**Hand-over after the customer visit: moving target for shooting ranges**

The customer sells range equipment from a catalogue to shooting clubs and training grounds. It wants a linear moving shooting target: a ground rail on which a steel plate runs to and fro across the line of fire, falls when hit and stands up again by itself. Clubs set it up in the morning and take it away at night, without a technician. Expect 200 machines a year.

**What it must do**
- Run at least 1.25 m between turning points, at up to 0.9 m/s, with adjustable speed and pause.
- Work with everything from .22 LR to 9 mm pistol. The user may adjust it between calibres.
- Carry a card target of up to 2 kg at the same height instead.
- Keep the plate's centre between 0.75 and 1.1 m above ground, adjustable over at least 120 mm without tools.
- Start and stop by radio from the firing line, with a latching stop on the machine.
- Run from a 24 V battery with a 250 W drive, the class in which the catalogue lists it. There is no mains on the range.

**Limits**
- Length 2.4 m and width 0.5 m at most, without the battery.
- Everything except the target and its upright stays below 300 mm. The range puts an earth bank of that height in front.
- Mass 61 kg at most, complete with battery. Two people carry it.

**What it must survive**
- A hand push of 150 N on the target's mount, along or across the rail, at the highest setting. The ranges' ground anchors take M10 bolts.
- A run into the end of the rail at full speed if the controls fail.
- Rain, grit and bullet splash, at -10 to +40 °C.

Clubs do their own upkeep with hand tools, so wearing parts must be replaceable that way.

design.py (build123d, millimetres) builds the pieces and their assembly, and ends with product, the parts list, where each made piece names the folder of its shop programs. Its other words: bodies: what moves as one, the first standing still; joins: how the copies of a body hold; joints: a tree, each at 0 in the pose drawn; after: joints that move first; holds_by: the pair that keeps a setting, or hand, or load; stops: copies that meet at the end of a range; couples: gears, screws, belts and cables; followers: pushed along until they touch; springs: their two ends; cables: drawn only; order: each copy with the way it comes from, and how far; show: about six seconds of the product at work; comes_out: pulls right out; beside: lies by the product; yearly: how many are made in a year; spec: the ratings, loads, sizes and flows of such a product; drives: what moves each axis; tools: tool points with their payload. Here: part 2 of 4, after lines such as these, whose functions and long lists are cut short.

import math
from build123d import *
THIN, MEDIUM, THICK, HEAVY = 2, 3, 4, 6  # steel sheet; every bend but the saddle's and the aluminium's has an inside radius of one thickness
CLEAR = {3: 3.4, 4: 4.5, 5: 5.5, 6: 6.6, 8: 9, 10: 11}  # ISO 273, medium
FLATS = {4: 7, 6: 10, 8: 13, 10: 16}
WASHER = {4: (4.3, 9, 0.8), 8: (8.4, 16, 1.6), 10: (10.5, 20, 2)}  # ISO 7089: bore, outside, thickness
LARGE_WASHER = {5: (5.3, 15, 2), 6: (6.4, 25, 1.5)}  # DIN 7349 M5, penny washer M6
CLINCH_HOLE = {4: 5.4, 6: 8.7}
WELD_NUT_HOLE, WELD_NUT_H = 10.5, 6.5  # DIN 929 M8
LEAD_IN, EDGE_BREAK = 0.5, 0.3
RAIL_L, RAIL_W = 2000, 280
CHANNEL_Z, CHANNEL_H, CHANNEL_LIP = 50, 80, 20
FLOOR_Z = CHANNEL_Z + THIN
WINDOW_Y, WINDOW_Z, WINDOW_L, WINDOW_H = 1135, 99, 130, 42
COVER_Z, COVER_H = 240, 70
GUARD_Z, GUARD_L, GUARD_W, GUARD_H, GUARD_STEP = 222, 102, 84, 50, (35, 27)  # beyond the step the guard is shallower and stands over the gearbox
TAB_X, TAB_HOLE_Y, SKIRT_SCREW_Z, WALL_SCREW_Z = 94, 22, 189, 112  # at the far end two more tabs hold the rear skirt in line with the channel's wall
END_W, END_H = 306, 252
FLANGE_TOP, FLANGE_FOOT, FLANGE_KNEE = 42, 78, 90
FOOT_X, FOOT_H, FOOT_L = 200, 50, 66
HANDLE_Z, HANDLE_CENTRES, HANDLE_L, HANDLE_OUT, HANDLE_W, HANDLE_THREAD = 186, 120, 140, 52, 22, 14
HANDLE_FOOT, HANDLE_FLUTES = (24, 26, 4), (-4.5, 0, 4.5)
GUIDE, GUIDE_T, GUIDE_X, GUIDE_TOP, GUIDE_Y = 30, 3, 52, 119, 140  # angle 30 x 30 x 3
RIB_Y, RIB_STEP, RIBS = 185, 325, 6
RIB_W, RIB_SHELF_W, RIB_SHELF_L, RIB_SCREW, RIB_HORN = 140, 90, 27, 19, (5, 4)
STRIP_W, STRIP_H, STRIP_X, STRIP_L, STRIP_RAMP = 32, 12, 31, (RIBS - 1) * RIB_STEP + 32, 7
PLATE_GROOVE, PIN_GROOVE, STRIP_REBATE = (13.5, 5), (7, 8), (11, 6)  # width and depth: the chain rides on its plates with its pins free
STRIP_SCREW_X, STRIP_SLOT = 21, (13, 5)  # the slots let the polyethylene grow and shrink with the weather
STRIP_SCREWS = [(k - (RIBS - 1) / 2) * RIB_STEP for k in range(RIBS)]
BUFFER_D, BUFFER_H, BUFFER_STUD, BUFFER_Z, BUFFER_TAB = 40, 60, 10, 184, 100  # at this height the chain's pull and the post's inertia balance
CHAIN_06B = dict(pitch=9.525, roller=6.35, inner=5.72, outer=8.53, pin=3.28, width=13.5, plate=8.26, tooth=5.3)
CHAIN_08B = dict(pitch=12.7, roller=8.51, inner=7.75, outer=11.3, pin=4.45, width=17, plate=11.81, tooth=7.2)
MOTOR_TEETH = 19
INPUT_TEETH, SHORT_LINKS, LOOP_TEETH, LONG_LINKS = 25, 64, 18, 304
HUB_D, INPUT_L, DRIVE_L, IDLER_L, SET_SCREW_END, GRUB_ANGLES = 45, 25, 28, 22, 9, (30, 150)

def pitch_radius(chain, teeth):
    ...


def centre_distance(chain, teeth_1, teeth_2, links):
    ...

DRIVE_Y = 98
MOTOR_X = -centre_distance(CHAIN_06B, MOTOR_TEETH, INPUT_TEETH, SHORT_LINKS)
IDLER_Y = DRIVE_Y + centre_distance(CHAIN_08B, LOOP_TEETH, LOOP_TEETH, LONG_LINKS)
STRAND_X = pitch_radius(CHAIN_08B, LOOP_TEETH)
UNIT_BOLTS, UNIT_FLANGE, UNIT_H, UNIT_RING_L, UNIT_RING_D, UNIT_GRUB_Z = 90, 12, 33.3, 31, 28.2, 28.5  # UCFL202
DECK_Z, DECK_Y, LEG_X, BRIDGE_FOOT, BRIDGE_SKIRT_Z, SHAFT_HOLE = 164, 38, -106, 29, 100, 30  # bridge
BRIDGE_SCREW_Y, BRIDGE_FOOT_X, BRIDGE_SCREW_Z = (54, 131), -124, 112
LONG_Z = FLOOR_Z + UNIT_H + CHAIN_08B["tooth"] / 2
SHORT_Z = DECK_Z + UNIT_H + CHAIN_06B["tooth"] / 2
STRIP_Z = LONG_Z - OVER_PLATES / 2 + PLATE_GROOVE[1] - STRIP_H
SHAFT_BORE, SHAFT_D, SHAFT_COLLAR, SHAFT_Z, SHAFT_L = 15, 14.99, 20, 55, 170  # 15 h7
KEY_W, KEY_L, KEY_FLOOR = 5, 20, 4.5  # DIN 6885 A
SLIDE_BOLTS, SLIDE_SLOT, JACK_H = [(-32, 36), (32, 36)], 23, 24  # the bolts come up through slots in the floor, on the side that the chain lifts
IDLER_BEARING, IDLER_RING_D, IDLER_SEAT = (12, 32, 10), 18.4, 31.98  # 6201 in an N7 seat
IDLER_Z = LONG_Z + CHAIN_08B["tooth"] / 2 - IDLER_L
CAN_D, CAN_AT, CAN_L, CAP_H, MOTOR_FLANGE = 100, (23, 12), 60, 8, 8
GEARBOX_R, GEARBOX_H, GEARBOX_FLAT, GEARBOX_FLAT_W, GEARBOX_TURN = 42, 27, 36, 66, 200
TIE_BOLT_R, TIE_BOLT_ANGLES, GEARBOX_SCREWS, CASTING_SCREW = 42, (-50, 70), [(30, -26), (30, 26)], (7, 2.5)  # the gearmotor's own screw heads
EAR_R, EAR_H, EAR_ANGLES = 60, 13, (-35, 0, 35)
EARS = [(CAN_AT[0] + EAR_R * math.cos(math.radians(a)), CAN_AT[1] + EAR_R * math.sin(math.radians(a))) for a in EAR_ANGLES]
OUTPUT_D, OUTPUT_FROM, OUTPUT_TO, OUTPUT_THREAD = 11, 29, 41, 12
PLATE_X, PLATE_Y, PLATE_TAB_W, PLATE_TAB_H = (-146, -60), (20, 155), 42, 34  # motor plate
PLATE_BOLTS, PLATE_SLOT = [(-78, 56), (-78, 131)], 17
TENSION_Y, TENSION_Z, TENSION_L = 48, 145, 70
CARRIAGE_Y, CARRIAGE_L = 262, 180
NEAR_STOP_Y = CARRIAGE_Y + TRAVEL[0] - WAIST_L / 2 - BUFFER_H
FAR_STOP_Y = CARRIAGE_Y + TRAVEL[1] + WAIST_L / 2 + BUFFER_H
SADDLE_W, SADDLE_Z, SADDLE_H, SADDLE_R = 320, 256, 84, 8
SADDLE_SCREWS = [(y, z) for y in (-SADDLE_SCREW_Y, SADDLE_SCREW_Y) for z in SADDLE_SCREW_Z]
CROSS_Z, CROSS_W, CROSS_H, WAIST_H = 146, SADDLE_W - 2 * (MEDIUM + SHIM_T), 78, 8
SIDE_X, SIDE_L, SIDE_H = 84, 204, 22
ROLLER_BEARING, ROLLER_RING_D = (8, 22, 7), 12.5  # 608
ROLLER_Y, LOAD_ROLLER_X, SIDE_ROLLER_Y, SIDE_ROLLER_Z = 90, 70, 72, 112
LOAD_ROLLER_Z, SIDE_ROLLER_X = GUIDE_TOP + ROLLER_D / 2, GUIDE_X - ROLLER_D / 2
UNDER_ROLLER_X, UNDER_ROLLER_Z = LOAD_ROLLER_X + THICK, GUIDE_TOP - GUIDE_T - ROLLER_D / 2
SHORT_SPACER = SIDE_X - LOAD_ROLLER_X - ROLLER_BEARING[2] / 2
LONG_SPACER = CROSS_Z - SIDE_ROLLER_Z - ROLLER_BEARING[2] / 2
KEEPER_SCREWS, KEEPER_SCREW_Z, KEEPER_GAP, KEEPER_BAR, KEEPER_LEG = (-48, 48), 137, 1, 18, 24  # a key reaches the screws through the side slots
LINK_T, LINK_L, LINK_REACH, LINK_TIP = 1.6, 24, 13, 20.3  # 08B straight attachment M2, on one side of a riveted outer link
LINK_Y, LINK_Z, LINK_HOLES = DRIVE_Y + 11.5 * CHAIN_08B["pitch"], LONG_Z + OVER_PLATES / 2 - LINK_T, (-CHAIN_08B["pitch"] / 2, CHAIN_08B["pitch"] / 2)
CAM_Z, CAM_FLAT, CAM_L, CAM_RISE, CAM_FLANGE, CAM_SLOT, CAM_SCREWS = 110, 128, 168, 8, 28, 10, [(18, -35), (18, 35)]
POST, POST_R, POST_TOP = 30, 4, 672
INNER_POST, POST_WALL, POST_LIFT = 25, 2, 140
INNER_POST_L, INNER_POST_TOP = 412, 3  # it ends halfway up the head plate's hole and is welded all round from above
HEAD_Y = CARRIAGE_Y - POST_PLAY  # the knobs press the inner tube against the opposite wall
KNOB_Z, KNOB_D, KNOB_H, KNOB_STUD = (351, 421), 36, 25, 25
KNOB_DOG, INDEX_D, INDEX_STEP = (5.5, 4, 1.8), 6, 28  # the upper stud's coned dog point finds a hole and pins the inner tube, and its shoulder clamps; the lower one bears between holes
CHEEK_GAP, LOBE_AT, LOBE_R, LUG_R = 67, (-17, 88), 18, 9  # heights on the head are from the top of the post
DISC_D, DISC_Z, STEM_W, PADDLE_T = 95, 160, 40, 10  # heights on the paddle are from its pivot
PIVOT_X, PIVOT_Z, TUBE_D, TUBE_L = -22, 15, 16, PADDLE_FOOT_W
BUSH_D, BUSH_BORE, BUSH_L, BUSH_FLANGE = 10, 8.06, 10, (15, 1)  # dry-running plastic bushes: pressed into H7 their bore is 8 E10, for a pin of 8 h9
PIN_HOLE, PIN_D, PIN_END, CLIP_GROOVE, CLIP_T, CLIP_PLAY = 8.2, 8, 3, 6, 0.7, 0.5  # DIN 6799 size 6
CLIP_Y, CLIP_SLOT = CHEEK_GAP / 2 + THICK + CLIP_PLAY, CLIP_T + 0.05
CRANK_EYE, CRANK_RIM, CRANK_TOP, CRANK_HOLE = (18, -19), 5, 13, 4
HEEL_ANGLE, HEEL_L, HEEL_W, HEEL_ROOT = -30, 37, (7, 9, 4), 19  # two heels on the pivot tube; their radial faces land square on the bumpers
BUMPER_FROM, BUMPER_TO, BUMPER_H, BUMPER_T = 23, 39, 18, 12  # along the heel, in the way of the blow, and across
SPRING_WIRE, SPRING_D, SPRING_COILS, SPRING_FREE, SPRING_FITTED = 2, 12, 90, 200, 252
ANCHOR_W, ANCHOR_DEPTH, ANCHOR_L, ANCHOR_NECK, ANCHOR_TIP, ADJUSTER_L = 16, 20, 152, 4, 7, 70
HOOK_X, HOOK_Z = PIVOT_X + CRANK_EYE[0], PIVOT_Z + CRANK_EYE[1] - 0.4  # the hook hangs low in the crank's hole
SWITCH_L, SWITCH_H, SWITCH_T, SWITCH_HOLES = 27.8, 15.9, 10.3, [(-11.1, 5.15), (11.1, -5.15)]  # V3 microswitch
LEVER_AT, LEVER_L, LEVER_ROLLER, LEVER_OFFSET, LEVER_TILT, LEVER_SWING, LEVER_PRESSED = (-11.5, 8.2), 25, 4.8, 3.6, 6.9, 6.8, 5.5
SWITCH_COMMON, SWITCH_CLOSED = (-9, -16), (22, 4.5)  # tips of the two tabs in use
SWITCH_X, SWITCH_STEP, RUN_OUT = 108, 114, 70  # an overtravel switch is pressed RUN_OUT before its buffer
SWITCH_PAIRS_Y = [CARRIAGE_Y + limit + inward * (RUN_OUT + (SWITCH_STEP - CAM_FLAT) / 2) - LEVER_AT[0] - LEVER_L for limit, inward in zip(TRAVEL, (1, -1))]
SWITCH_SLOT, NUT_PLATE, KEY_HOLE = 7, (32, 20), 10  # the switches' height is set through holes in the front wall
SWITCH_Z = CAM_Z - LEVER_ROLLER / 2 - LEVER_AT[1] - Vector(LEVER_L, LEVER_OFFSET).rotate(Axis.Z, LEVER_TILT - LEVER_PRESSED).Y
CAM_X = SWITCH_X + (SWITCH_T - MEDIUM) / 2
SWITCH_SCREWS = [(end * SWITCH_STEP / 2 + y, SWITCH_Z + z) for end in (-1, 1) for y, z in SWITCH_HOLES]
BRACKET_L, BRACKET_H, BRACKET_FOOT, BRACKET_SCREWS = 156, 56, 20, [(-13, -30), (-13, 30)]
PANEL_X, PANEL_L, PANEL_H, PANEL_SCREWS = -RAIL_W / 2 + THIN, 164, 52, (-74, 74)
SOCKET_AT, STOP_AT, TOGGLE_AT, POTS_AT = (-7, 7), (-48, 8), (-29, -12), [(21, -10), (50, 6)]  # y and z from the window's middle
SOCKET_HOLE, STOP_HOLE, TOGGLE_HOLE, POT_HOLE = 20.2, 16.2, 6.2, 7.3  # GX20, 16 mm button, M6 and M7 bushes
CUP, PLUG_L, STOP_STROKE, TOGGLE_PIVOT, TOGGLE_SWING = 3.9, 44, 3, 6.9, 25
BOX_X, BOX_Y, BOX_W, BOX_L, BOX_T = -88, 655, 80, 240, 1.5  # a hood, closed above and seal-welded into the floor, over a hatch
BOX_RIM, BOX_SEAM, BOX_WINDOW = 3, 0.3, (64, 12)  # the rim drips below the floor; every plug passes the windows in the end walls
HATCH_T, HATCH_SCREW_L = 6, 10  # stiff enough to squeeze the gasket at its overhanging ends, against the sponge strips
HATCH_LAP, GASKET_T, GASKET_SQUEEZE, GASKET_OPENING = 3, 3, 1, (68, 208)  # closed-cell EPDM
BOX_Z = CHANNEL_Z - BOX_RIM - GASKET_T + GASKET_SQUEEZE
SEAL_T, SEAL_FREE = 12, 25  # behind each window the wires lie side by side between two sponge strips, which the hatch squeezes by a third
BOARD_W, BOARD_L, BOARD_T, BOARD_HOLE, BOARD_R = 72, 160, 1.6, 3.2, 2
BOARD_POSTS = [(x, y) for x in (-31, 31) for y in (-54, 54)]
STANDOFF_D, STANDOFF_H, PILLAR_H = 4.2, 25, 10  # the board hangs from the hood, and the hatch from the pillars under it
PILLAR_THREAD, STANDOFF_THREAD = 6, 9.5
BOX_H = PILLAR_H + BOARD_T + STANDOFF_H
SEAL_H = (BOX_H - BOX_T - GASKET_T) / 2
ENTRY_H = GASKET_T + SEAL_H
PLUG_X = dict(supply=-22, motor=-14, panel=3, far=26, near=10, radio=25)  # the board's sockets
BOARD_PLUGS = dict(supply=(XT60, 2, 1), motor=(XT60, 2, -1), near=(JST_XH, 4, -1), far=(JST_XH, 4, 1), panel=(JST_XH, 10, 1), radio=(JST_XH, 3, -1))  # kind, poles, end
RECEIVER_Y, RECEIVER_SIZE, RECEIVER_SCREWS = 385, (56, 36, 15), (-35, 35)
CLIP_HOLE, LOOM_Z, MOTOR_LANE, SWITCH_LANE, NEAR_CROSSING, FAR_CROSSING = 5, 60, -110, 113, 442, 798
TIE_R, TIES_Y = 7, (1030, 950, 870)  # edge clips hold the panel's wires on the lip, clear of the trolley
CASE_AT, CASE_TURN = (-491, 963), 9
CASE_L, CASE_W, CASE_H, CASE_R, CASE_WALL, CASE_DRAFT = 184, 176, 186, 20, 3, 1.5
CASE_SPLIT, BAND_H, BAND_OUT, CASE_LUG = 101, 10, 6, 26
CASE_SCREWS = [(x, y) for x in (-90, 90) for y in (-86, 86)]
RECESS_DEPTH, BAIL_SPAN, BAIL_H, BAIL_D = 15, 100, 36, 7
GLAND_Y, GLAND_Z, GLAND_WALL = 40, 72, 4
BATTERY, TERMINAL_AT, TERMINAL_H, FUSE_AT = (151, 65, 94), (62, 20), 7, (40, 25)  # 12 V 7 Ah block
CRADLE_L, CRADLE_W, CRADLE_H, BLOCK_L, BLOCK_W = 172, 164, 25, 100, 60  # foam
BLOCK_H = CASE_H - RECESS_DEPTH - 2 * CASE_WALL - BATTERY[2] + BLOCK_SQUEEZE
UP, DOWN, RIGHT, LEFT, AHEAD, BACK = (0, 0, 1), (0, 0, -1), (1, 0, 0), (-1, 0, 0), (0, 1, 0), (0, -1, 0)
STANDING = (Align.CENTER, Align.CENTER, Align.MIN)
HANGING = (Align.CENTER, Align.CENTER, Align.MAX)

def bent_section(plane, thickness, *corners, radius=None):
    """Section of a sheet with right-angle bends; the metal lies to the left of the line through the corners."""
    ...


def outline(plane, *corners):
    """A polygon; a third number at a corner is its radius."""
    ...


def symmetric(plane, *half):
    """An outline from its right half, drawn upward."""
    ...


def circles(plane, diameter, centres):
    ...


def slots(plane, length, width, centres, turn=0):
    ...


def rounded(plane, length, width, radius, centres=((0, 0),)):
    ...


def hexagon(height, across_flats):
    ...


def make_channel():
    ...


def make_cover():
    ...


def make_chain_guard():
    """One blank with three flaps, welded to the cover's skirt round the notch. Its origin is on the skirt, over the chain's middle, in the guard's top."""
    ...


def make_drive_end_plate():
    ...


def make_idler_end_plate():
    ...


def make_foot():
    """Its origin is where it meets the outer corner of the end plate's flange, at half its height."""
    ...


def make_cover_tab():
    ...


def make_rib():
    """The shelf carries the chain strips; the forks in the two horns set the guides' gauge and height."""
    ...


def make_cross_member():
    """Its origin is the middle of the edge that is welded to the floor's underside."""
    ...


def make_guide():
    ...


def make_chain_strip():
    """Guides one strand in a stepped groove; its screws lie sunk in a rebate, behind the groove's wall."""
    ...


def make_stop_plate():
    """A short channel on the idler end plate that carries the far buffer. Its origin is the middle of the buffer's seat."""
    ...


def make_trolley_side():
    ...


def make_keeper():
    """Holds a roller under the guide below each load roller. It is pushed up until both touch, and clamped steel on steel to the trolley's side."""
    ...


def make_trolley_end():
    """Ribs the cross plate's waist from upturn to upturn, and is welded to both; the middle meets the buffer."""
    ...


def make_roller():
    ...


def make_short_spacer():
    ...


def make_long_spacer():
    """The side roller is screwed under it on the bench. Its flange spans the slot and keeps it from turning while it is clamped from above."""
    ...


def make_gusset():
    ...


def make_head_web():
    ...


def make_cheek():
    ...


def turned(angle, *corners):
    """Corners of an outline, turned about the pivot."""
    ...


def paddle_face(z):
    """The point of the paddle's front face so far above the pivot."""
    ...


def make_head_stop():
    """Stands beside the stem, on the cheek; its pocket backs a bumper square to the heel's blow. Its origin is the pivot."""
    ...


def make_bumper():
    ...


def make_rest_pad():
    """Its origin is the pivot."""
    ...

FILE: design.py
def make_heel():
    """Welded to the pivot tube and the paddle's foot; hangs beside the head plate."""
    arm = turned(HEEL_ANGLE, (0, -HEEL_W[0]), (HEEL_ROOT, -HEEL_W[1], 20), (HEEL_L, -HEEL_W[2], 2), (HEEL_L, 0, 1), (HEEL_ROOT, 0, 3))
    with BuildPart() as heel:
        extrude(outline(Plane.XY, *arm, (CRANK_TOP, CRANK_TOP, 4), paddle_face(CRANK_TOP), paddle_face(0)), PADDLE_T)
        Hole(TUBE_D / 2)
    return heel.part


def make_spring_anchor():
    """Slides in the inner post. The spring hangs on the neck of its upper flange; the screw in the lower one is turned from under the post."""
    half = ANCHOR_DEPTH / 2
    neck, shoulder = HOOK_X - ANCHOR_NECK / 2, HOOK_X + ANCHOR_NECK / 2
    notch = [(shoulder, ANCHOR_W / 2), (-half, ANCHOR_W / 2), (-half, ANCHOR_TIP / 2), (neck, ANCHOR_TIP / 2), (neck, ANCHOR_NECK / 2), (shoulder, ANCHOR_NECK / 2)]
    with BuildPart() as anchor:
        extrude(bent_section(Plane.XZ, MEDIUM, (-half, 0), (half, 0), (half, ANCHOR_L), (-half, ANCHOR_L)), ANCHOR_W / 2, both=True)
        for side in (-1, 1):
            extrude(outline(Plane.XY.offset(ANCHOR_L), *[(x, side * y) for x, y in notch]), MEDIUM, dir=DOWN, mode=Mode.SUBTRACT)
        extrude(circles(Plane.XY, 6, [(0, 0)]), MEDIUM, mode=Mode.SUBTRACT)  # M6
    return anchor.part


def make_pivot_pin():
    with BuildPart() as pin:
        Cylinder(PIN_D / 2, 2 * (CLIP_Y + PIN_END))
        chamfer(pin.edges().filter_by(GeomType.CIRCLE), LEAD_IN)
        for z in (CLIP_Y, -CLIP_Y - CLIP_SLOT):
            revolve(outline(Plane.XZ, (CLIP_GROOVE / 2, z), (PIN_D, z), (PIN_D, z + CLIP_SLOT), (CLIP_GROOVE / 2, z + CLIP_SLOT)), mode=Mode.SUBTRACT)
    return pin.part


def make_return_spring():
    mean = SPRING_D - SPRING_WIRE
    with BuildPart() as spring:
        with Locations((0, 0, SPRING_FITTED / 2)):
            Cylinder(SPRING_D / 2, SPRING_FITTED - 1.7 * mean)
        Hole(SPRING_D / 2 - SPRING_WIRE)
        with Locations(*[Location((0, 0, z), (90, 0, 0)) for z in (mean / 2, SPRING_FITTED - mean / 2)]):
            Torus(mean / 2, SPRING_WIRE / 2)
        Box(2 * SPRING_D, 2 * SPRING_D, SPRING_FITTED, align=STANDING, mode=Mode.INTERSECT)
    return spring.part


# ---- electrics
def make_switch_bracket():
    with BuildPart() as bracket:
        extrude(bent_section(Plane.XZ, THIN, (-BRACKET_FOOT, 0), (0, 0), (0, BRACKET_H)), BRACKET_L / 2, both=True)
        fillet(bracket.edges().filter_by(Axis.X).group_by(Axis.Z)[-1] + bracket.edges().filter_by(Axis.Z).group_by(Axis.X)[0], 3)
        extrude(circles(Plane.XY, CLEAR[4], BRACKET_SCREWS), THIN, mode=Mode.SUBTRACT)
        extrude(slots(Plane.YZ, SWITCH_SLOT, CLEAR[3], [(y, z - FLOOR_Z) for y, z in SWITCH_SCREWS], 90), -THIN, mode=Mode.SUBTRACT)
    return bracket.part


def make_nut_plate():
    with BuildPart() as plate:
        extrude(rounded(Plane.XY, *NUT_PLATE, 2), MEDIUM)
        extrude(circles(Plane.XY, 3, SWITCH_HOLES), MEDIUM, mode=Mode.SUBTRACT)  # M3
    return plate.part


def make_panel():
    holes = [(SOCKET_HOLE, [SOCKET_AT]), (STOP_HOLE, [STOP_AT]), (TOGGLE_HOLE, [TOGGLE_AT]), (POT_HOLE, POTS_AT), (CLINCH_HOLE[4], [(y, 0) for y in PANEL_SCREWS])]
    with BuildPart() as panel:
        extrude(rounded(Plane.XY, PANEL_L, PANEL_H, 3), THIN)
        for diameter, centres in holes:
            extrude(circles(Plane.XY, diameter, centres), THIN, mode=Mode.SUBTRACT)
    return panel.part


def make_box_hood():
    """A folded pan, upside down; its four corners are welded shut with the seam round the floor's opening."""
    rim, side, end = GASKET_T - GASKET_SQUEEZE, BOX_W / 2, BOX_L / 2
    with BuildPart() as hood:
        extrude(bent_section(Plane.XZ, BOX_T, (side, rim), (side, BOX_H), (-side, BOX_H), (-side, rim)), end - 2 * BOX_T, both=True)
        extrude(bent_section(Plane.YZ, BOX_T, (end, rim), (end, BOX_H), (-end, BOX_H), (-end, rim)), side - 2 * BOX_T, both=True)
        with Locations((0, BOX_T / 2 - end, rim), (0, end - BOX_T / 2, rim)):  # the end walls close up to the side walls
            Box(BOX_W - 2 * BOX_T - 2 * BOX_SEAM, BOX_T, BOX_H - rim - 3 * BOX_T, align=STANDING)
        extrude(circles(Plane.XY, STANDOFF_D, BOARD_POSTS), BOX_H, mode=Mode.SUBTRACT)
        extrude(rounded(Plane.XZ, *BOX_WINDOW, 3, [(0, ENTRY_H)]), end, both=True, mode=Mode.SUBTRACT)
    return hood.part


def make_box_hatch():
    with BuildPart() as hatch:
        extrude(rounded(Plane.XY, BOX_W + 2 * HATCH_LAP, BOX_L + 2 * HATCH_LAP, HATCH_LAP), HATCH_T)
        extrude(circles(Plane.XY, CLEAR[3], BOARD_POSTS), HATCH_T, mode=Mode.SUBTRACT)
    return hatch.part


def make_hatch_gasket():
    with BuildPart() as gasket:
        extrude(rounded(Plane.XY, BOX_W + 2 * HATCH_LAP, BOX_L + 2 * HATCH_LAP, HATCH_LAP), GASKET_T)
        extrude(rounded(Plane.XY, *GASKET_OPENING, HATCH_LAP), GASKET_T, mode=Mode.SUBTRACT)
    return gasket.part


def make_control_board():
    with BuildPart() as board:
        extrude(rounded(Plane.XY, BOARD_W, BOARD_L, BOARD_R), BOARD_T)
        extrude(circles(Plane.XY, BOARD_HOLE, BOARD_POSTS), BOARD_T, mode=Mode.SUBTRACT)
    return board.part


def make_foam_cradle():
    with BuildPart() as cradle:
        extrude(rounded(Plane.XY, CRADLE_L, CRADLE_W, CASE_R - CASE_WALL), CRADLE_H)
        Box(BATTERY[0], 2 * BATTERY[1], CRADLE_H, align=STANDING, mode=Mode.SUBTRACT)
    return cradle.part


def make_foam_block():
    with BuildPart() as block:
        Box(BLOCK_W, BLOCK_L, BLOCK_H, align=STANDING)
    return block.part


# ---- bought: gearmotor, chains, sprockets, bearings
def make_gear_housing():
    with BuildPart() as housing:
        with BuildSketch(Plane.XY.rotated((0, 0, GEARBOX_TURN))) as gearcase:
            Circle(GEARBOX_R)
            with Locations((GEARBOX_FLAT, 0)):
                Rectangle(GEARBOX_R, GEARBOX_FLAT_W, align=(Align.MIN, Align.CENTER), mode=Mode.SUBTRACT)
                Rectangle(GEARBOX_R / 2, GEARBOX_FLAT_W, align=(Align.MAX, Align.CENTER))
            fillet(gearcase.vertices().group_by(Axis.X)[-1], 3)
        extrude(amount=GEARBOX_H)
        fillet(housing.edges().group_by(Axis.Z)[-1], 2)
        extrude(circles(Plane.XY, CAN_D, [CAN_AT]), -MOTOR_FLANGE)
        with BuildSketch():
            for angle in EAR_ANGLES:
                with Locations(Location(CAN_AT, angle) * Pos(EAR_R - 8, 0)):
                    SlotCenterToCenter(16, 16)
            with Locations(CAN_AT):
                Circle(CAN_D / 2, mode=Mode.SUBTRACT)
        extrude(amount=-EAR_H)
        extrude(circles(Plane.XY, 6, EARS), -EAR_H, mode=Mode.SUBTRACT)
        heads = [Location(CAN_AT, angle) * Pos(TIE_BOLT_R, 0) for angle in TIE_BOLT_ANGLES] + [Rot(0, 0, GEARBOX_TURN) * Pos(x, y, GEARBOX_H - 2) for x, y in GEARBOX_SCREWS]
        with Locations(*heads):
            Cylinder(CASTING_SCREW[0] / 2, CASTING_SCREW[1], align=STANDING)
        with Locations(*[head * Pos(0, 0, CASTING_SCREW[1]) * Rot(0, 0, turn) for head in heads for turn in (0, 90)]):
            Box(4, 1, 1.5, align=HANGING, mode=Mode.SUBTRACT)
        with Locations((0, 0, GEARBOX_H)):
            Cylinder(15.1 / 2, 20, align=HANGING, mode=Mode.SUBTRACT)
    return housing.part


def make_motor_can():
    with BuildPart() as can:
        Cylinder(CAN_D / 2, CAN_L, align=HANGING)
    return can.part


def make_motor_cap():
    with BuildPart() as cap:
        Cylinder(CAN_D / 2, CAP_H, align=HANGING)
        fillet(cap.edges().sort_by(Axis.Z)[0], 2)
        Cylinder(16, CAP_H + 4, align=HANGING)  # bearing boss
    return cap.part


def make_motor_shaft():
    with BuildPart() as shaft:
        extrude(circles(Plane.XY.offset(GEARBOX_H - 20), 15, [(0, 0)]), OUTPUT_FROM - GEARBOX_H + 20)
        with Locations((0, 0, OUTPUT_FROM)):
            Cylinder(OUTPUT_D / 2, OUTPUT_TO - OUTPUT_FROM - 0.5, align=STANDING)
            Cylinder(8 / 2, OUTPUT_TO - OUTPUT_FROM + OUTPUT_THREAD, align=STANDING)
        chamfer(shaft.edges().sort_by(Axis.Z)[-1], LEAD_IN)
        extrude(slots(Plane.YZ.offset(3), 10, 4, [(0, (OUTPUT_FROM + OUTPUT_TO) / 2)], 90), 4, mode=Mode.SUBTRACT)
    return shaft.part


def make_key(width, length):
    with BuildPart() as key:
        extrude(slots(Plane.XY, length, width, [(0, 0)]), width)
    return key.part


def sprocket(chain, teeth, hubs, bore, key=None, set_screw_z=None, seat=None):
    """ISO 606 teeth about z = 0, a gap and the keyway toward +x. hubs and seat: diameter, from, to; key: width, depth from the axis."""
    centre, gap, half = pitch_radius(chain, teeth), 0.51 * chain["roller"], chain["tooth"] / 2
    tip, root, taper = centre + chain["pitch"] / 5, centre - chain["pitch"] / 4, chain["pitch"] / 8
    start = Vector(centre, 0) + Vector(gap, 0).rotate(Axis.Z, 120)
    end = start + Vector(chain["roller"], 0).rotate(Axis.Z, 30) * 0.8
    with BuildPart() as wheel:
        revolve(outline(Plane.XZ, (0, -half), (root, -half), (tip, taper - half), (tip, half - taper), (root, half), (0, half)))
        with BuildSketch(mode=Mode.PRIVATE) as tooth_gap:
            with BuildLine():
                ThreePointArc(start, (centre - gap, 0), (start.X, -start.Y))
                Polyline((start.X, -start.Y), (end.X, -end.Y), end, start)
            make_face()
        with BuildSketch():
            with PolarLocations(0, teeth):
                add(tooth_gap.sketch)
        extrude(amount=half, both=True, mode=Mode.SUBTRACT)
        for diameter, low, high in hubs:
            extrude(circles(Plane.XY.offset(low), diameter, [(0, 0)]), high - low)
        Hole(bore / 2)
        if seat:
            extrude(circles(Plane.XY.offset(seat[1]), seat[0], [(0, 0)]), seat[2] - seat[1], mode=Mode.SUBTRACT)
        if key:
            Box(key[1], key[0], 2 * HUB_D, align=(Align.MIN, Align.CENTER, Align.CENTER), mode=Mode.SUBTRACT)
        if set_screw_z:
            extrude(circles(Plane.YZ, 6, [(0, set_screw_z)]), HUB_D, mode=Mode.SUBTRACT)
            extrude(circles(Plane.XZ, 6, [(0, set_screw_z)]), -HUB_D, mode=Mode.SUBTRACT)
    return wheel.part


def make_motor_sprocket():
    low, high = DECK_Z + OUTPUT_FROM - SHORT_Z, DECK_Z + OUTPUT_TO - SHORT_Z
    return sprocket(CHAIN_06B, MOTOR_TEETH, [(26, low, 0), (45, 0, high)], OUTPUT_D, key=(4, 7.3))


def make_input_sprocket():
    face = -CHAIN_06B["tooth"] / 2
    return sprocket(CHAIN_06B, INPUT_TEETH, [(HUB_D, 0, face + INPUT_L)], SHAFT_BORE, key=(KEY_W, 9.8), set_screw_z=face + INPUT_L - SET_SCREW_END)


def make_drive_sprocket():
    face = -CHAIN_08B["tooth"] / 2
    return sprocket(CHAIN_08B, LOOP_TEETH, [(HUB_D, 0, face + DRIVE_L)], SHAFT_BORE, key=(KEY_W, 9.8), set_screw_z=face + DRIVE_L - SET_SCREW_END)


def make_idler_sprocket():
    low = IDLER_Z - LONG_Z
    return sprocket(CHAIN_08B, LOOP_TEETH, [(HUB_D, low, 0)], IDLER_BEARING[1] - 4, seat=(IDLER_SEAT, low, low + 2 * IDLER_BEARING[2]))


def roller_chain(chain, teeth_1, teeth_2, links, pin_at):
    """A closed loop round a sprocket at the origin and one along +x; a pin lies pin_at degrees past the first one's outermost point."""
    pitch, span = chain["pitch"], centre_distance(chain, teeth_1, teeth_2, links)
    r1, r2 = pitch_radius(chain, teeth_1), pitch_radius(chain, teeth_2)
    slant = math.degrees(math.asin((r2 - r1) / span))
    wrap_1, wrap_2 = teeth_1 * (90 - slant) / 360, teeth_2 * (90 + slant) / 360  # half of each wrap, in pitches
    leaves, lands = Vector(0, r1).rotate(Axis.Z, slant), Vector(span, 0) + Vector(0, r2).rotate(Axis.Z, slant)
    pins = []
    for k in range(links):
        along = k + pin_at * teeth_1 / 360
        s = min(along, links - along)
        if s < wrap_1:
            pin = Vector(-r1, 0).rotate(Axis.Z, -s * 360 / teeth_1)
        elif s < links / 2 - wrap_2:
            pin = leaves + (lands - leaves) * ((s - wrap_1) / (links / 2 - wrap_1 - wrap_2))
        else:
            pin = Vector(span, 0) + Vector(r2, 0).rotate(Axis.Z, (links / 2 - s) * 360 / teeth_2)
        pins.append(Vector(pin.X, pin.Y if s == along else -pin.Y))
    with BuildPart() as inner_link:
        extrude(slots(Plane.XY.offset(chain["inner"] / 2), pitch + chain["plate"], chain["plate"], [(0, 0)]), (chain["outer"] - chain["inner"]) / 2)
        mirror(about=Plane.XY)
        with GridLocations(pitch, 0, 2, 1):
            Cylinder(chain["roller"] / 2, chain["inner"])
            Hole(chain["pin"] / 2 + 0.04)
    with BuildPart() as outer_link:
        extrude(slots(Plane.XY.offset(chain["outer"] / 2 + 0.05), pitch + chain["plate"], chain["plate"], [(0, 0)]), pitch / 8)
        mirror(about=Plane.XY)
        with GridLocations(pitch, 0, 2, 1):
            Cylinder(chain["pin"] / 2, chain["width"])
    places = [Location((p + q) / 2, (0, 0, math.degrees(math.atan2(q.Y - p.Y, q.X - p.X)))) for p, q in zip(pins, pins[1:] + pins[:1])]
    return Part(Compound([(outer_link if k % 2 else inner_link).part.solid().moved(place) for k, place in enumerate(places)]).wrapped)


def make_short_chain():
    return roller_chain(CHAIN_06B, MOTOR_TEETH, INPUT_TEETH, SHORT_LINKS, 0)


def make_long_chain():
    return roller_chain(CHAIN_08B, LOOP_TEETH, LOOP_TEETH, LONG_LINKS, 180 / LOOP_TEETH)


def make_tow_link():
    """The straight lug of the attachment link, in the plane of its upper plate; the link itself is drawn with the chain"""
    root, tip, half = LINK_REACH - CHAIN_08B["plate"] / 2, LINK_REACH - LINK_TIP, LINK_L / 2
    with BuildPart() as link:
        extrude(outline(Plane.XY, (root, -half), (root, half), (tip, half, 3), (tip, -half, 3)), LINK_T)
        extrude(circles(Plane.XY, CLEAR[4], [(0, y) for y in LINK_HOLES]), LINK_T, mode=Mode.SUBTRACT)
    return link.part


def make_flange_housing():
    """Housing and outer ring as one, without their ball seat"""
    with BuildPart() as housing:
        with BuildSketch():
            Circle(30)
            with GridLocations(UNIT_BOLTS, 0, 2, 1):
                Circle(11.5)
            Polygon((49.7, 10.4), (12.3, 27.3), (-12.3, 27.3), (-49.7, 10.4), (-49.7, -10.4), (-12.3, -27.3), (12.3, -27.3), (49.7, -10.4), align=None)
        extrude(amount=UNIT_FLANGE)
        Cylinder(28, 25.5, align=STANDING)
        Hole(UNIT_RING_D / 2 + 0.05)
        with Locations((0, 0, 0), (0, 0, 30)):  # the seals lie deep on both sides
            Cylinder(22, 13, mode=Mode.SUBTRACT)
        with GridLocations(UNIT_BOLTS, 0, 2, 1):
            Hole(12 / 2)
    return housing.part


def make_flange_ring():
    with BuildPart() as ring:
        with Locations((0, 0, UNIT_H)):
            Cylinder(UNIT_RING_D / 2, UNIT_RING_L, align=HANGING)
        Hole(SHAFT_BORE / 2)
        chamfer(ring.edges().filter_by(GeomType.CIRCLE), 0.6)
        for angle in GRUB_ANGLES:
            extrude(circles(Plane.YZ.rotated((0, 0, angle)), 6, [(0, UNIT_GRUB_Z)]), UNIT_RING_D, mode=Mode.SUBTRACT)
    return ring.part


def make_inner_ring(bearing, ring_d):
    bore, _, width = bearing
    with BuildPart() as ring:
        Cylinder(ring_d / 2, width, align=STANDING)
        Hole(bore / 2)
    return ring.part


def make_outer_ring(bearing, ring_d):
    _, outside, width = bearing
    with BuildPart() as ring:
        Cylinder(outside / 2, width, align=STANDING)
        Hole(ring_d / 2 + 0.05)
        with Locations((0, 0, 0), (0, 0, width)):
            Cylinder(outside / 2 - 2, 0.6, mode=Mode.SUBTRACT)
    return ring.part


# ---- bought: fittings
def make_handle():
    half = HANDLE_L / 2
    with BuildPart() as handle:
        extrude(outline(Plane.XZ, (half, 0), (half - 6, HANDLE_OUT, 14), (6 - half, HANDLE_OUT, 14), (-half, 0),
                        (20 - half, 0), (22 - half, HANDLE_OUT - 14, 7), (half - 22, HANDLE_OUT - 14, 7), (half - 20, 0)), HANDLE_W / 2, both=True)
        sides = handle.edges().group_by(Axis.Y)
        fillet((sides[0] + sides[-1]).filter_by_position(Axis.Z, 1, HANDLE_OUT + 1), 4)
        extrude(rounded(Plane.XY, *HANDLE_FOOT[:2], 4, [(side * HANDLE_CENTRES / 2, 0) for side in (-1, 1)]), HANDLE_FOOT[2])
        for side in (-1, 1):
            for y in HANDLE_FLUTES:
                extrude(outline(Plane.XZ.offset(y), (side * half, 8), (side * half, 36), (side * (half - 5), 36), (side * (half - 2), 8)), 1, both=True, mode=Mode.SUBTRACT)
        extrude(circles(Plane.XY, 6, [(side * HANDLE_CENTRES / 2, 0) for side in (-1, 1)]), HANDLE_THREAD, mode=Mode.SUBTRACT)
    return handle.part


def make_knob_grip():
    with BuildPart() as knob:
        with BuildSketch(Plane.XY.offset(KNOB_H / 2)) as star:
            Circle(KNOB_D / 2)
            with PolarLocations(KNOB_D * 0.6, 6):
                Circle(KNOB_D * 0.21, mode=Mode.SUBTRACT)
            fillet(star.vertices(), 2.5)
        extrude(amount=KNOB_H / 2)
        fillet(knob.edges().group_by(Axis.Z)[0] + knob.edges().group_by(Axis.Z)[-1], 2)
        Cone(7, 9, KNOB_H / 2, align=STANDING)
        Cylinder(5, KNOB_H / 2, align=STANDING, mode=Mode.SUBTRACT)
    return knob.part


def make_knob_stud():
    with BuildPart() as stud:
        Cylinder(5, KNOB_H / 2, align=STANDING)
        Cylinder(8 / 2, KNOB_STUD, align=HANGING)
        Cylinder(KNOB_DOG[0] / 2, KNOB_STUD + KNOB_DOG[1], align=HANGING)
        chamfer(stud.edges().sort_by(Axis.Z)[0], KNOB_DOG[2])
    return stud.part


def make_buffer():
    with BuildPart() as buffer:
        revolve(outline(Plane.XZ, (0, 2), (BUFFER_D / 2, 2), (BUFFER_D / 2, BUFFER_H, 3), (0, BUFFER_H)))
    return buffer.part


def make_buffer_stud():
    with BuildPart() as stud:
        Cylinder(BUFFER_D / 2, 2, align=STANDING)
        Cylinder(8 / 2, BUFFER_STUD, align=HANGING)
    return stud.part


def make_pivot_bush():
    flange_d, flange_t = BUSH_FLANGE
    with BuildPart() as bush:
        Cylinder(BUSH_D / 2, BUSH_L - flange_t, align=HANGING)
        chamfer(bush.edges().sort_by(Axis.Z)[0], LEAD_IN)
        Cylinder(flange_d / 2, flange_t, align=STANDING)
        Hole(BUSH_BORE / 2)
    return bush.part


def make_wire_seal():
    """Drawn squeezed, without the dents of the wires"""
    with BuildPart() as seal:
        extrude(rounded(Plane.XY, BOX_W - 2 * BOX_T, SEAL_H, BOX_T), SEAL_T)
    return seal.part


def make_cable_clip():
    """A nylon loop, open along y, on an arrow foot that snaps through the channel's floor."""
    middle = LOOM_Z - FLOOR_Z
    with BuildPart() as clip:
        extrude(rounded(Plane.XZ, 16, 2 * middle, 3, [(0, middle)]), 3, both=True)
        extrude(rounded(Plane.XZ, 13.6, 2 * middle - 2.4, 2, [(0, middle)]), 3, both=True, mode=Mode.SUBTRACT)
        revolve(outline(Plane.XZ, (0, 0), (0, -THIN - 4), (1.5, -THIN - 4), (CLIP_HOLE / 2 + 0.4, -THIN), (CLIP_HOLE / 2 - 0.1, -THIN), (CLIP_HOLE / 2 - 0.1, 0)))
        Box(2.4, 2 * CLIP_HOLE, 2 * CLIP_HOLE, align=HANGING, mode=Mode.SUBTRACT)
    return clip.part


def make_edge_clip():
    """A cable tie on a sprung jaw that is pushed over the edge of a sheet."""
    with BuildPart() as clip:
        extrude(circles(Plane.XZ, 2 * TIE_R, [(0, 0)]), 2.3, both=True)
        extrude(rounded(Plane.XZ, 9, THIN + 2.4, 0.5, [(-TIE_R - 3, THIN / 2)]), 5, both=True)
        extrude(circles(Plane.XZ, 2 * TIE_R - 2.4, [(0, 0)]), 5, both=True, mode=Mode.SUBTRACT)
        with Locations((-TIE_R, 0, 0)):
            Box(10, 10, THIN, align=(Align.MAX, Align.CENTER, Align.MIN), mode=Mode.SUBTRACT)
    return clip.part


# ---- bought: electrics. Panel parts have their origin in the panel's back, with z pointing out of the rail
def make_switch_body():
    middle = SWITCH_T / 2
    with BuildPart() as body:
        extrude(rounded(Plane.XY, SWITCH_L, SWITCH_H, 1), SWITCH_T)
        with Locations(*[(LEVER_AT[0], SWITCH_H / 2 + 0.2, z) for z in (1.2, SWITCH_T - 1.2)]):
            Box(3, 2, 2.4)
        with Locations((*LEVER_AT, middle)):
            Cylinder(0.8, SWITCH_T - 2, mode=Mode.SUBTRACT)
        extrude(circles(Plane.XY, 3.1, SWITCH_HOLES), SWITCH_T, mode=Mode.SUBTRACT)
        with Locations((*SWITCH_COMMON, middle)):
            Box(0.5, 9, 4.8, align=(Align.CENTER, Align.MIN, Align.CENTER))
        with Locations((*SWITCH_CLOSED, middle), (SWITCH_CLOSED[0], -1.5, middle)):
            Box(9, 0.5, 4.8, align=(Align.MAX, Align.CENTER, Align.CENTER))
    return body.part


def make_switch_lever():
    """Its origin is the middle of its pin."""
    with BuildPart() as lever:
        Cylinder(0.7, SWITCH_T - 2.2)
        with Locations((LEVER_L / 2, 0.65, 0)):
            Box(LEVER_L, 0.5, 4.4)
        with Locations((LEVER_L, 2.1, -1.95), (LEVER_L, 2.1, 1.95)):
            Box(3, 3.4, 0.5)
        with Locations((LEVER_L, LEVER_OFFSET, 0)):
            Cylinder(LEVER_ROLLER / 2, 3.2)
            Cylinder(0.8, 5)
    return lever.part


def make_power_socket():
    with BuildPart() as socket:
        revolve(outline(Plane.XZ, (0, -8.5), (10, -8.5), (10, -2.5), (12, -2.5), (12, 0), (10, 0), (10, 13), (8.5, 13), (8.5, 1), (0, 1)))
        with Locations((0, 8.5, 1)):
            Box(2.2, 1.2, 12, align=STANDING, mode=Mode.SUBTRACT)  # keyway
        with GridLocations(2 * CUP, 2 * CUP, 2, 2):
            Cylinder(1, 13.5, align=HANGING)  # solder cups
    return socket.part


def make_power_plug():
    with BuildPart() as plug:
        revolve(outline(Plane.XZ, (0, 1), (8.35, 1), (8.35, 13), (10, 13), (10, 4.5), (11.75, 4.5), (11.75, 16.5), (9.5, 16.5), (9.5, 35), (6, 38), (6, PLUG_L), (0, PLUG_L)))
        with PolarLocations(11.75, 24):
            Box(0.8, 1, 17, align=STANDING, mode=Mode.SUBTRACT)  # grip of the ring
        with Locations((0, 0, PLUG_L - 3.5)):
            Box(19, 5, 5)  # cable clamp
    return plug.part


def make_panel_nut(thread, across_flats, height):
    with BuildPart() as nut:
        extrude(hexagon(0, across_flats), height)
        Hole(thread / 2)
    return nut.part


def make_stop_switch():
    with BuildPart() as switch:
        revolve(outline(Plane.XZ, (0, -18), (7, -18), (7, -10), (8, -10), (8, THIN), (9, THIN), (9, THIN + 3), (5.05, THIN + 3), (5.05, -8), (0, -8)))
        with Locations((-3, 0, -18), (3, 0, -18)):
            Box(0.5, 2.8, 6, align=HANGING)
    return switch.part


def make_stop_button():
    with BuildPart() as button:
        revolve(outline(Plane.XZ, (0, STOP_STROKE - 8), (5, STOP_STROKE - 8), (5, 9), (11, 9), (11, 17, 4), (0, 18)))
    return button.part


def make_toggle_switch():
    with BuildPart() as switch:
        Box(13.2, 7.9, 9.7, align=HANGING)
        Cylinder(3, 9, align=STANDING)
        with Locations((0, 0, TOGGLE_PIVOT)):
            Sphere(2.05, mode=Mode.SUBTRACT)
            Cone(1.3, 1.9, 2.1, align=STANDING, mode=Mode.SUBTRACT)
        with Locations((-3, 0, -9.7), (3, 0, -9.7)):
            Box(0.8, 2, 4.3, align=HANGING)
    return switch.part


def make_toggle_lever():
    with BuildPart() as lever:
        Sphere(2)
        revolve(outline(Plane.XZ, (0, 0), (1, 0), (1.5, 12.6, 1), (0, 12.6)))
    return lever.part


def make_potentiometer():
    with BuildPart() as pot:
        Cylinder(16.5 / 2, 8.5, align=HANGING)
        Cylinder(7 / 2, 7, align=STANDING)
        Cylinder(4.1 / 2, 7, align=STANDING, mode=Mode.SUBTRACT)
        with Locations((-5, 0, -8.5), (0, 0, -8.5), (5, 0, -8.5)):
            Box(1.5, 0.5, 4.5, align=HANGING)
    return pot.part


def make_pot_knob():
    """The potentiometer's shaft with its knurled knob."""
    with BuildPart() as knob:
        revolve(outline(Plane.XZ, (0, 0), (2, 0), (2, 7.5), (6.5, 7.5), (6.5, 17, 1), (0, 17)))
        with PolarLocations(6.5, 16):
            Box(0.8, 0.8, 15, align=STANDING, mode=Mode.SUBTRACT)
        with Locations((0, 3.5, 17)):
            Box(0.8, 5, 0.8, mode=Mode.SUBTRACT)  # pointer
    return knob.part


def make_board_plug(name):
    kind, poles, _ = BOARD_PLUGS[name]
    with BuildPart() as plug:
        extrude(rounded(Plane.XY.offset(kind["front"]), (poles - 1) * kind["pitch"] + 2 * kind["rim"], kind["height"], kind["height"] / 5), kind["back"] - kind["front"])
        with GridLocations(kind["pitch"], 0, poles, 1):
            Hole(kind["hole"] / 2)
    return plug.part


def make_receiver():
    with BuildPart() as receiver:
        extrude(rounded(Plane.XY, *RECEIVER_SIZE[:2], 3), RECEIVER_SIZE[2])
        extrude(rounded(Plane.XY, 2 * RECEIVER_SCREWS[1] + 14, 14, 3), 2)
        extrude(circles(Plane.XY, CLEAR[4], [(x, 0) for x in RECEIVER_SCREWS]), 2, mode=Mode.SUBTRACT)
    return receiver.part


# ---- bought: battery case
def case_section(inset):
    return rounded(Plane.XY.offset(CASE_SPLIT), CASE_L - 2 * inset, CASE_W - 2 * inset, CASE_R - inset)


def case_band():
    return rounded(Plane.XY.offset(CASE_SPLIT), CASE_L + 2 * BAND_OUT, CASE_W + 2 * BAND_OUT, 2 * BAND_OUT)

def make_case_base():
    gland_face = Plane.YZ.offset(CASE_L / 2)
    with BuildPart() as base:
        extrude(case_section(0), CASE_SPLIT, dir=DOWN, taper=CASE_DRAFT)
        fillet(base.edges().group_by(Axis.Z)[0], 5)
        extrude(case_band(), -CASE_WALL)
        with BuildSketch(Plane.XY.offset(CASE_SPLIT)):  # screw lugs under the band's corners
            RectangleRounded(CASE_L + 2 * BAND_OUT, CASE_W + 2 * BAND_OUT, 2 * BAND_OUT)
            Rectangle(CASE_L + 2 * (BAND_OUT - CASE_LUG), 2 * CASE_W, mode=Mode.SUBTRACT)
            Rectangle(2 * CASE_L, CASE_W + 2 * (BAND_OUT - CASE_LUG), mode=Mode.SUBTRACT)
        extrude(amount=-BAND_H - CASE_WALL)
        extrude(case_section(CASE_WALL), CASE_SPLIT - CASE_WALL, dir=DOWN, taper=CASE_DRAFT, mode=Mode.SUBTRACT)
        extrude(circles(Plane.XY.offset(CASE_SPLIT), 2.8, CASE_SCREWS), -BAND_H, mode=Mode.SUBTRACT)
        extrude(circles(gland_face, 26, [(GLAND_Y, GLAND_Z)]), -GLAND_WALL)
        extrude(circles(gland_face, 16.2, [(GLAND_Y, GLAND_Z)]), -GLAND_WALL, mode=Mode.SUBTRACT)
    return base.part


def make_case_lid():
    well = CASE_H - RECESS_DEPTH
    with BuildPart() as lid:
        extrude(case_section(0), CASE_H - CASE_SPLIT, taper=CASE_DRAFT)
        chamfer(lid.edges().group_by(Axis.Z)[-1], 7)
        extrude(case_band(), BAND_H)
        extrude(case_section(CASE_WALL), well - CASE_WALL - CASE_SPLIT, taper=CASE_DRAFT, mode=Mode.SUBTRACT)
        extrude(outline(Plane.XZ, (-38, well), (48, well), (68, CASE_H), (-38, CASE_H)), 60, both=True, mode=Mode.SUBTRACT)  # the handle folds into this well
        extrude(symmetric(Plane.YZ, (40, well), (50, CASE_H)), -CASE_L, mode=Mode.SUBTRACT)  # finger way, with sloping flanks
        with BuildSketch(Plane.XY.offset(CASE_H)):
            with GridLocations(128, 136, 2, 2):
                Circle(7)
                Circle(4, mode=Mode.SUBTRACT)
        extrude(amount=1.5)  # stacking rings
        extrude(circles(Plane.XY.offset(CASE_SPLIT), 3.8, CASE_SCREWS), BAND_H, mode=Mode.SUBTRACT)
    return lid.part


def make_case_handle():
    half = BAIL_SPAN / 2
    with BuildPart() as handle:
        with BuildLine(Plane.YZ) as bail:
            FilletPolyline((-half, 2), (-half, BAIL_H), (half, BAIL_H), (half, 2), radius=14)
        sweep(circles(Plane.XY.offset(2), BAIL_D, [(0, -half)]), bail.line)
        for y in (-half, half):
            extrude(outline(Plane.XZ.offset(y), (-8, 0), (8, 0), (8, 14, 7), (-8, 14, 7)), 6, both=True)
    return handle.part


def make_battery():
    with BuildPart() as battery:
        extrude(rounded(Plane.XY, *BATTERY[:2], 3), BATTERY[2])
        with Locations(*[(TERMINAL_AT[0], side * TERMINAL_AT[1], BATTERY[2]) for side in (-1, 1)]):
            Box(6.3, 0.8, TERMINAL_H, align=STANDING)
    return battery.part


def make_fuse_holder():
    with BuildPart() as holder:
        extrude(rounded(Plane.XY, 13, 32, 3), 26)
    return holder.part


def make_gland():
    with BuildPart() as gland:
        revolve(outline(Plane.XZ, (0, -8), (8, -8), (8, 0), (7.6, 0), (7.6, 5.5), (10.6, 5.5), (10.6, 19), (7.6, 25), (0, 25)))
        extrude(hexagon(0, 19), 3.5)
        Hole(4)
    return gland.part


# ---- bought: fasteners. A screw's origin is under its head, with the shank toward -z
def make_cap_screw(d, length):
    head, key = {3: (5.5, 2.5), 4: (7, 3), 6: (10, 5), 8: (13, 6)}[d]
    with BuildPart() as screw:
        Cylinder(head / 2, d, align=STANDING)
        Cylinder(d / 2, length, align=HANGING)
        extrude(hexagon(d, key), -d / 2, mode=Mode.SUBTRACT)
    return screw.part


def make_button_screw(d, length):
    head, key = {3: (5.7, 2), 4: (7.6, 2.5), 5: (9.5, 3), 6: (10.5, 4), 8: (14, 5)}[d]
    with BuildPart() as screw:
        revolve(outline(Plane.XZ, (0, 0), (head / 2, 0), (head / 2, 0.55 * d, 0.45 * d), (0, 0.55 * d)))
        Cylinder(d / 2, length, align=HANGING)
        extrude(hexagon(0.55 * d, key), -d / 3, mode=Mode.SUBTRACT)
    return screw.part


def make_tapping_screw(d, length):
    with BuildPart() as screw:
        revolve(outline(Plane.XZ, (0, -length), (d / 2, d - length), (d / 2, 0), (3.3, 0), (3.3, 2.9, 1.2), (0, 2.9)))
    return screw.part


def make_hex_bolt(d, length):
    with BuildPart() as bolt:
        extrude(hexagon(0, FLATS[d]), {6: 4, 8: 5.3, 10: 6.4}[d])
        Cylinder(d / 2, length, align=HANGING)
    return bolt.part


def make_set_screw(d, length):
    with BuildPart() as screw:
        Cylinder(d / 2, length, align=HANGING)
        chamfer(screw.edges().sort_by(Axis.Z)[0], 0.6)
        extrude(hexagon(0, d / 2), -d / 3, mode=Mode.SUBTRACT)
    return screw.part


def make_nut(d, height):
    return make_panel_nut(d, FLATS[d], height)


def make_lock_nut(d):
    metal, height = {4: (3.2, 5), 8: (6.8, 9.2), 10: (8.4, 11.4)}[d]
    with BuildPart() as nut:
        extrude(hexagon(0, FLATS[d]), metal)
        Cylinder(0.43 * FLATS[d], height, align=STANDING)
        Hole(d / 2)
    return nut.part


def make_weld_nut():
    with BuildPart() as nut:
        extrude(hexagon(0, 14), WELD_NUT_H)
        Cylinder(WELD_NUT_HOLE / 2 - 0.1, 0.9, align=HANGING)
        Hole(8 / 2)
    return nut.part


def make_clinch_nut(d):
    body, height = {4: (7.9, 2), 6: (11, 4)}[d]
    with BuildPart() as nut:
        Cylinder(body / 2, height, align=STANDING)
        Cylinder(CLINCH_HOLE[d] / 2, 0.9, align=HANGING)
        Hole(d / 2)
    return nut.part


def make_ring(bore, outside, height):
    with BuildPart() as ring:
        Cylinder(outside / 2, height, align=STANDING)
        Hole(bore / 2)
    return ring.part


def make_retaining_clip(bore, outside, thickness, gap):
    """A plain open ring, without lugs or prongs"""
    with BuildPart() as clip:
        Cylinder(outside / 2, thickness, align=STANDING)
        Hole(bore / 2)
        Box(outside, gap, thickness, align=(Align.MIN, Align.CENTER, Align.MIN), mode=Mode.SUBTRACT)
    return clip.part


def make_standoff():
    """Without the hexagon head that sinks flush into the sheet"""
    with BuildPart() as standoff:
        Cylinder(STANDOFF_D / 2, STANDOFF_H, align=STANDING)
        Cylinder(3 / 2, STANDOFF_THREAD, align=STANDING, mode=Mode.SUBTRACT)
    return standoff.part


def make_pillar():
    with BuildPart() as pillar:
        extrude(hexagon(0, 5.5), PILLAR_H)
        Cylinder(3 / 2, PILLAR_THREAD, align=HANGING)
        extrude(circles(Plane.XY.offset(PILLAR_H), 3, [(0, 0)]), -PILLAR_THREAD, mode=Mode.SUBTRACT)
    return pillar.part


# ---- places
def on(point, z_dir, x_dir=None):
    return Location(Plane(origin=point, x_dir=x_dir or (AHEAD if z_dir[0] else RIGHT), z_dir=z_dir))


def lift(z):
    return Pos(0, 0, z)


def under(depth):
    """On the far face of a plate so thick, pointing away from it."""
    return lift(-depth) * Rot(180, 0, 0)


def radial(angle, radius, z):
    return Rot(0, 0, angle) * on((radius, 0, z), RIGHT)


def panel_place(y, z):
    return on((PANEL_X + THIN, WINDOW_Y + y, WINDOW_Z + z), LEFT, BACK)


SIDES = (-1, 1)
ENDS = [Location(), Pos(0, RAIL_L) * Rot(0, 0, 180)]
COVER_FIXINGS = ([end * Pos(side * TAB_X, TAB_HOLE_Y, COVER_Z) for end in ENDS for side in SIDES]
                 + [on((-RAIL_W / 2, RAIL_L - TAB_HOLE_Y, z), LEFT, DOWN) for z in (SKIRT_SCREW_Z, WALL_SCREW_Z)])
CARRIAGE = Pos(0, CARRIAGE_Y)
HEAD = Pos(0, HEAD_Y, POST_TOP)
PIVOT = HEAD * Pos(PIVOT_X, 0, PIVOT_Z)
MOTOR = Pos(MOTOR_X, DRIVE_Y, DECK_Z)
OUTPUT = MOTOR * Rot(0, 0, 180)
SHAFT = Pos(0, DRIVE_Y)
SLIDE = Pos(0, IDLER_Y, FLOOR_Z)
BOX = Pos(BOX_X, BOX_Y, BOX_Z)
PLUGS = {name: BOX * on((PLUG_X[name], end * BOARD_L / 2, PILLAR_H + kind["axis"]), (0, end, 0)) for name, (kind, _, end) in BOARD_PLUGS.items()}
CASE = Pos(*CASE_AT) * Rot(0, 0, CASE_TURN)
GLAND = CASE * on((CASE_L / 2, GLAND_Y, GLAND_Z), RIGHT)
FUSE = CASE * Pos(*FUSE_AT, CASE_WALL + BATTERY[2])
BATTERIES = [CASE * Pos(0, side * BATTERY[1] / 2, CASE_WALL) for side in SIDES]
UNITS = [SHAFT * lift(z) for z in (FLOOR_Z, DECK_Z)]
UNIT_NUTS = [unit * Pos(side * UNIT_BOLTS / 2, 0) * under(plate) for unit, plate in zip(UNITS, (THIN, THICK)) for side in SIDES]
STRIPS = [Pos(side * STRIP_X, RIB_Y - RIB_SCREW + STRIP_SCREWS[-1], STRIP_Z) * Rot(0, 0, 90 - 90 * side) for side in SIDES]
STRIP_FIXINGS = [strip * Pos(STRIP_SCREW_X - STRIP_X, y, STRIP_H - STRIP_REBATE[1]) for strip in STRIPS for y in STRIP_SCREWS]
BUFFERS = [on((0, NEAR_STOP_Y, BUFFER_Z), AHEAD), on((0, FAR_STOP_Y, BUFFER_Z), BACK)]
TROLLEY_SIDES = [CARRIAGE * on((side * SIDE_X, 0, CROSS_Z), (side, 0, 0), (0, side, 0)) for side in SIDES]
LOAD_ROLLERS = [CARRIAGE * on((side * LOAD_ROLLER_X, end * ROLLER_Y, LOAD_ROLLER_Z), (side, 0, 0)) for side in SIDES for end in SIDES]
SIDE_ROLLERS = [CARRIAGE * Pos(side * SIDE_ROLLER_X, end * SIDE_ROLLER_Y, SIDE_ROLLER_Z) for side in SIDES for end in SIDES]
UNDER_ROLLERS = [CARRIAGE * on((side * UNDER_ROLLER_X, end * ROLLER_Y, UNDER_ROLLER_Z), (side, 0, 0)) for side in SIDES for end in SIDES]
ROLLERS = LOAD_ROLLERS + SIDE_ROLLERS + UNDER_ROLLERS
RING_FACE = ROLLER_BEARING[2] / 2
ROLLER_WASHERS = [p * lift(RING_FACE + reach) for places, reach in ((LOAD_ROLLERS, SHORT_SPACER + THICK), (SIDE_ROLLERS, LONG_SPACER + MEDIUM)) for p in places]
KEEPER_FIXINGS = [place * Pos(y, KEEPER_SCREW_Z - CROSS_Z, 2 * THICK) for place in TROLLEY_SIDES for y in KEEPER_SCREWS]
TOW = Pos(STRAND_X - LINK_REACH, LINK_Y, LINK_Z)
SADDLE_FIXINGS = [CARRIAGE * on((side * SADDLE_W / 2, y, z), (side, 0, 0)) for side in SIDES for y, z in SADDLE_SCREWS]
M6_FIXINGS = ([Pos(BRIDGE_FOOT_X, y, FLOOR_Z + THICK) for y in BRIDGE_SCREW_Y] + [on((RAIL_W / 2 + THICK, y, BRIDGE_SCREW_Z), RIGHT) for y in BRIDGE_SCREW_Y]
              + [CARRIAGE * Pos(CAM_X + x, y, CROSS_Z + MEDIUM) for x, y in CAM_SCREWS])  # bridge, cam
M4_FIXINGS = ([Pos(SWITCH_X + x, pair + y, FLOOR_Z + THIN) for pair in SWITCH_PAIRS_Y for x, y in BRACKET_SCREWS]
              + [Pos(0, RECEIVER_Y + y, FLOOR_Z + THIN) for y in RECEIVER_SCREWS])  # switch brackets, receiver
PANEL_FIXINGS = [panel_place(y, 0) * lift(2 * THIN) for y in PANEL_SCREWS]
CLAMPS = [SLIDE * Pos(x, y) * under(THIN) for x, y in SLIDE_BOLTS] + [Pos(x, y, DECK_Z + THICK) for x, y in PLATE_BOLTS]
JACK = on((0, RAIL_L + THICK, FLOOR_Z + JACK_H), AHEAD)
TENSIONER = on((PLATE_X[0], TENSION_Y, TENSION_Z), LEFT)
KNOBS = [on((0, HEAD_Y + INNER_POST / 2 + KNOB_STUD + tip, z), AHEAD) for z, tip in zip(KNOB_Z, (KNOB_DOG[1], 0))]
ADJUSTER = HEAD * under(INNER_POST_L)
HEAD_STOPS = [PIVOT * on((0, y, 0), BACK) for y in (BUMPER_T - CHEEK_GAP / 2, CHEEK_GAP / 2)]
GUIDE_STUDS = [HEAD * on((LOBE_AT[0], side * (CHEEK_GAP / 2 + THICK), LOBE_AT[1]), (0, side, 0)) for side in SIDES]
SWITCHES = [on((SWITCH_X, pair + end * SWITCH_STEP / 2, SWITCH_Z), RIGHT) for pair in SWITCH_PAIRS_Y for end in SIDES]
SWITCH_FIXINGS = [place * Pos(x, y) for place in SWITCHES for x, y in SWITCH_HOLES]
SWITCH_NAMES, SWITCH_PRESSED = ("near overtravel", "near reverse", "far reverse", "far overtravel"), (LEVER_PRESSED, 0, 0, 0)
LEVERS = [p * Pos(*LEVER_AT, SWITCH_T / 2) * Rot(0, 0, LEVER_TILT - pressed) for p, pressed in zip(SWITCHES, SWITCH_PRESSED)]
SOCKET, STOP, TOGGLE, POTS = panel_place(*SOCKET_AT), panel_place(*STOP_AT), panel_place(*TOGGLE_AT), [panel_place(*at) for at in POTS_AT]

if __name__ == "__main__":
    foot, cover_tab, rib, guide, chain_strip, handle = make_foot(), make_cover_tab(), make_rib(), make_guide(), make_chain_strip(), make_handle()
    flange_housing, flange_ring, shaft_key, buffer, buffer_stud = make_flange_housing(), make_flange_ring(), make_key(KEY_W, KEY_L), make_buffer(), make_buffer_stud()
    trolley_side, trolley_end, keeper, gusset, cheek = make_trolley_side(), make_trolley_end(), make_keeper(), make_gusset(), make_cheek()
    roller, short_spacer, long_spacer, knob_grip, knob_stud = make_roller(), make_short_spacer(), make_long_spacer(), make_knob_grip(), make_knob_stud()
    roller_inner, roller_outer = make_inner_ring(ROLLER_BEARING, ROLLER_RING_D), make_outer_ring(ROLLER_BEARING, ROLLER_RING_D)
    idler_inner, idler_outer = make_inner_ring(IDLER_BEARING, IDLER_RING_D), make_outer_ring(IDLER_BEARING, IDLER_RING_D)
    switch_bracket, switch_body, switch_lever, pot, pot_knob = make_switch_bracket(), make_switch_body(), make_switch_lever(), make_potentiometer(), make_pot_knob()
    head_web, head_stop, bumper, rest_pad, heel = make_head_web(), make_head_stop(), make_bumper(), make_rest_pad(), make_heel()
    wire_seal, cable_clip, pillar, battery = make_wire_seal(), make_cable_clip(), make_pillar(), make_battery()
    weld_nut, clinch_4, clinch_6, washer_8 = make_weld_nut(), make_clinch_nut(4), make_clinch_nut(6), make_ring(*WASHER[8])
    button_4, button_6, strip_screw, lock_nut_8 = make_button_screw(4, 8), make_button_screw(6, 12), make_button_screw(4, 16), make_lock_nut(8)

    assembly = Compound(children=[
        lift(CHANNEL_Z) * make_channel(),  # Channel-1
        lift(COVER_Z) * make_cover(),  # Cover-1
        Pos(-RAIL_W / 2, DRIVE_Y, GUARD_Z) * make_chain_guard(),  # Chain guard-1
        ENDS[0] * make_drive_end_plate(),  # Drive end plate-1
        ENDS[1] * make_idler_end_plate(),  # Idler end plate-1
        *[end * Pos(side * END_W / 2, -FLANGE_FOOT, FOOT_H / 2) * Rot(0, 90 - 90 * side, 0) * foot for end in ENDS for side in SIDES],  # Foot
        *[place * Pos(0, -TAB_HOLE_Y, -THIN - HEAVY) * cover_tab for place in COVER_FIXINGS],  # Cover tab
        *[place * make_ring(*LARGE_WASHER[5]) for place in COVER_FIXINGS],  # Cover washer
        *[place * lift(LARGE_WASHER[5][2]) * make_button_screw(5, 10) for place in COVER_FIXINGS],  # Cover screw
        *[end * on((0, -THICK, HANDLE_Z), BACK) * handle for end in ENDS],  # Handle
        *[end * on((side * HANDLE_CENTRES / 2, 0, HANDLE_Z), AHEAD) * make_cap_screw(6, 16) for end in ENDS for side in SIDES],  # Cap screw M6
        *[Pos(0, RIB_Y + k * RIB_STEP, FLOOR_Z) * rib for k in range(RIBS)],  # Rib
        *[Pos(0, RIB_Y + k * RIB_STEP, CHANNEL_Z) * make_cross_member() for k in range(RIBS)],  # Cross member
        on((-GUIDE_X, GUIDE_Y, GUIDE_TOP), AHEAD, DOWN) * guide,  # Guide-1
        on((GUIDE_X, GUIDE_Y, GUIDE_TOP), AHEAD) * guide,  # Guide-2
        *[place * chain_strip for place in STRIPS],  # Chain strip
        *[place * make_ring(*WASHER[4]) for place in STRIP_FIXINGS],  # Strip washer
        *[place * lift(WASHER[4][2]) * strip_screw for place in STRIP_FIXINGS],  # Strip screw
        *[place * under(STRIP_H - STRIP_REBATE[1] + MEDIUM) * make_lock_nut(4) for place in STRIP_FIXINGS],  # Strip nut
        BUFFERS[1] * make_stop_plate(),  # Stop plate-1
        *[place * buffer for place in BUFFERS],  # Buffer
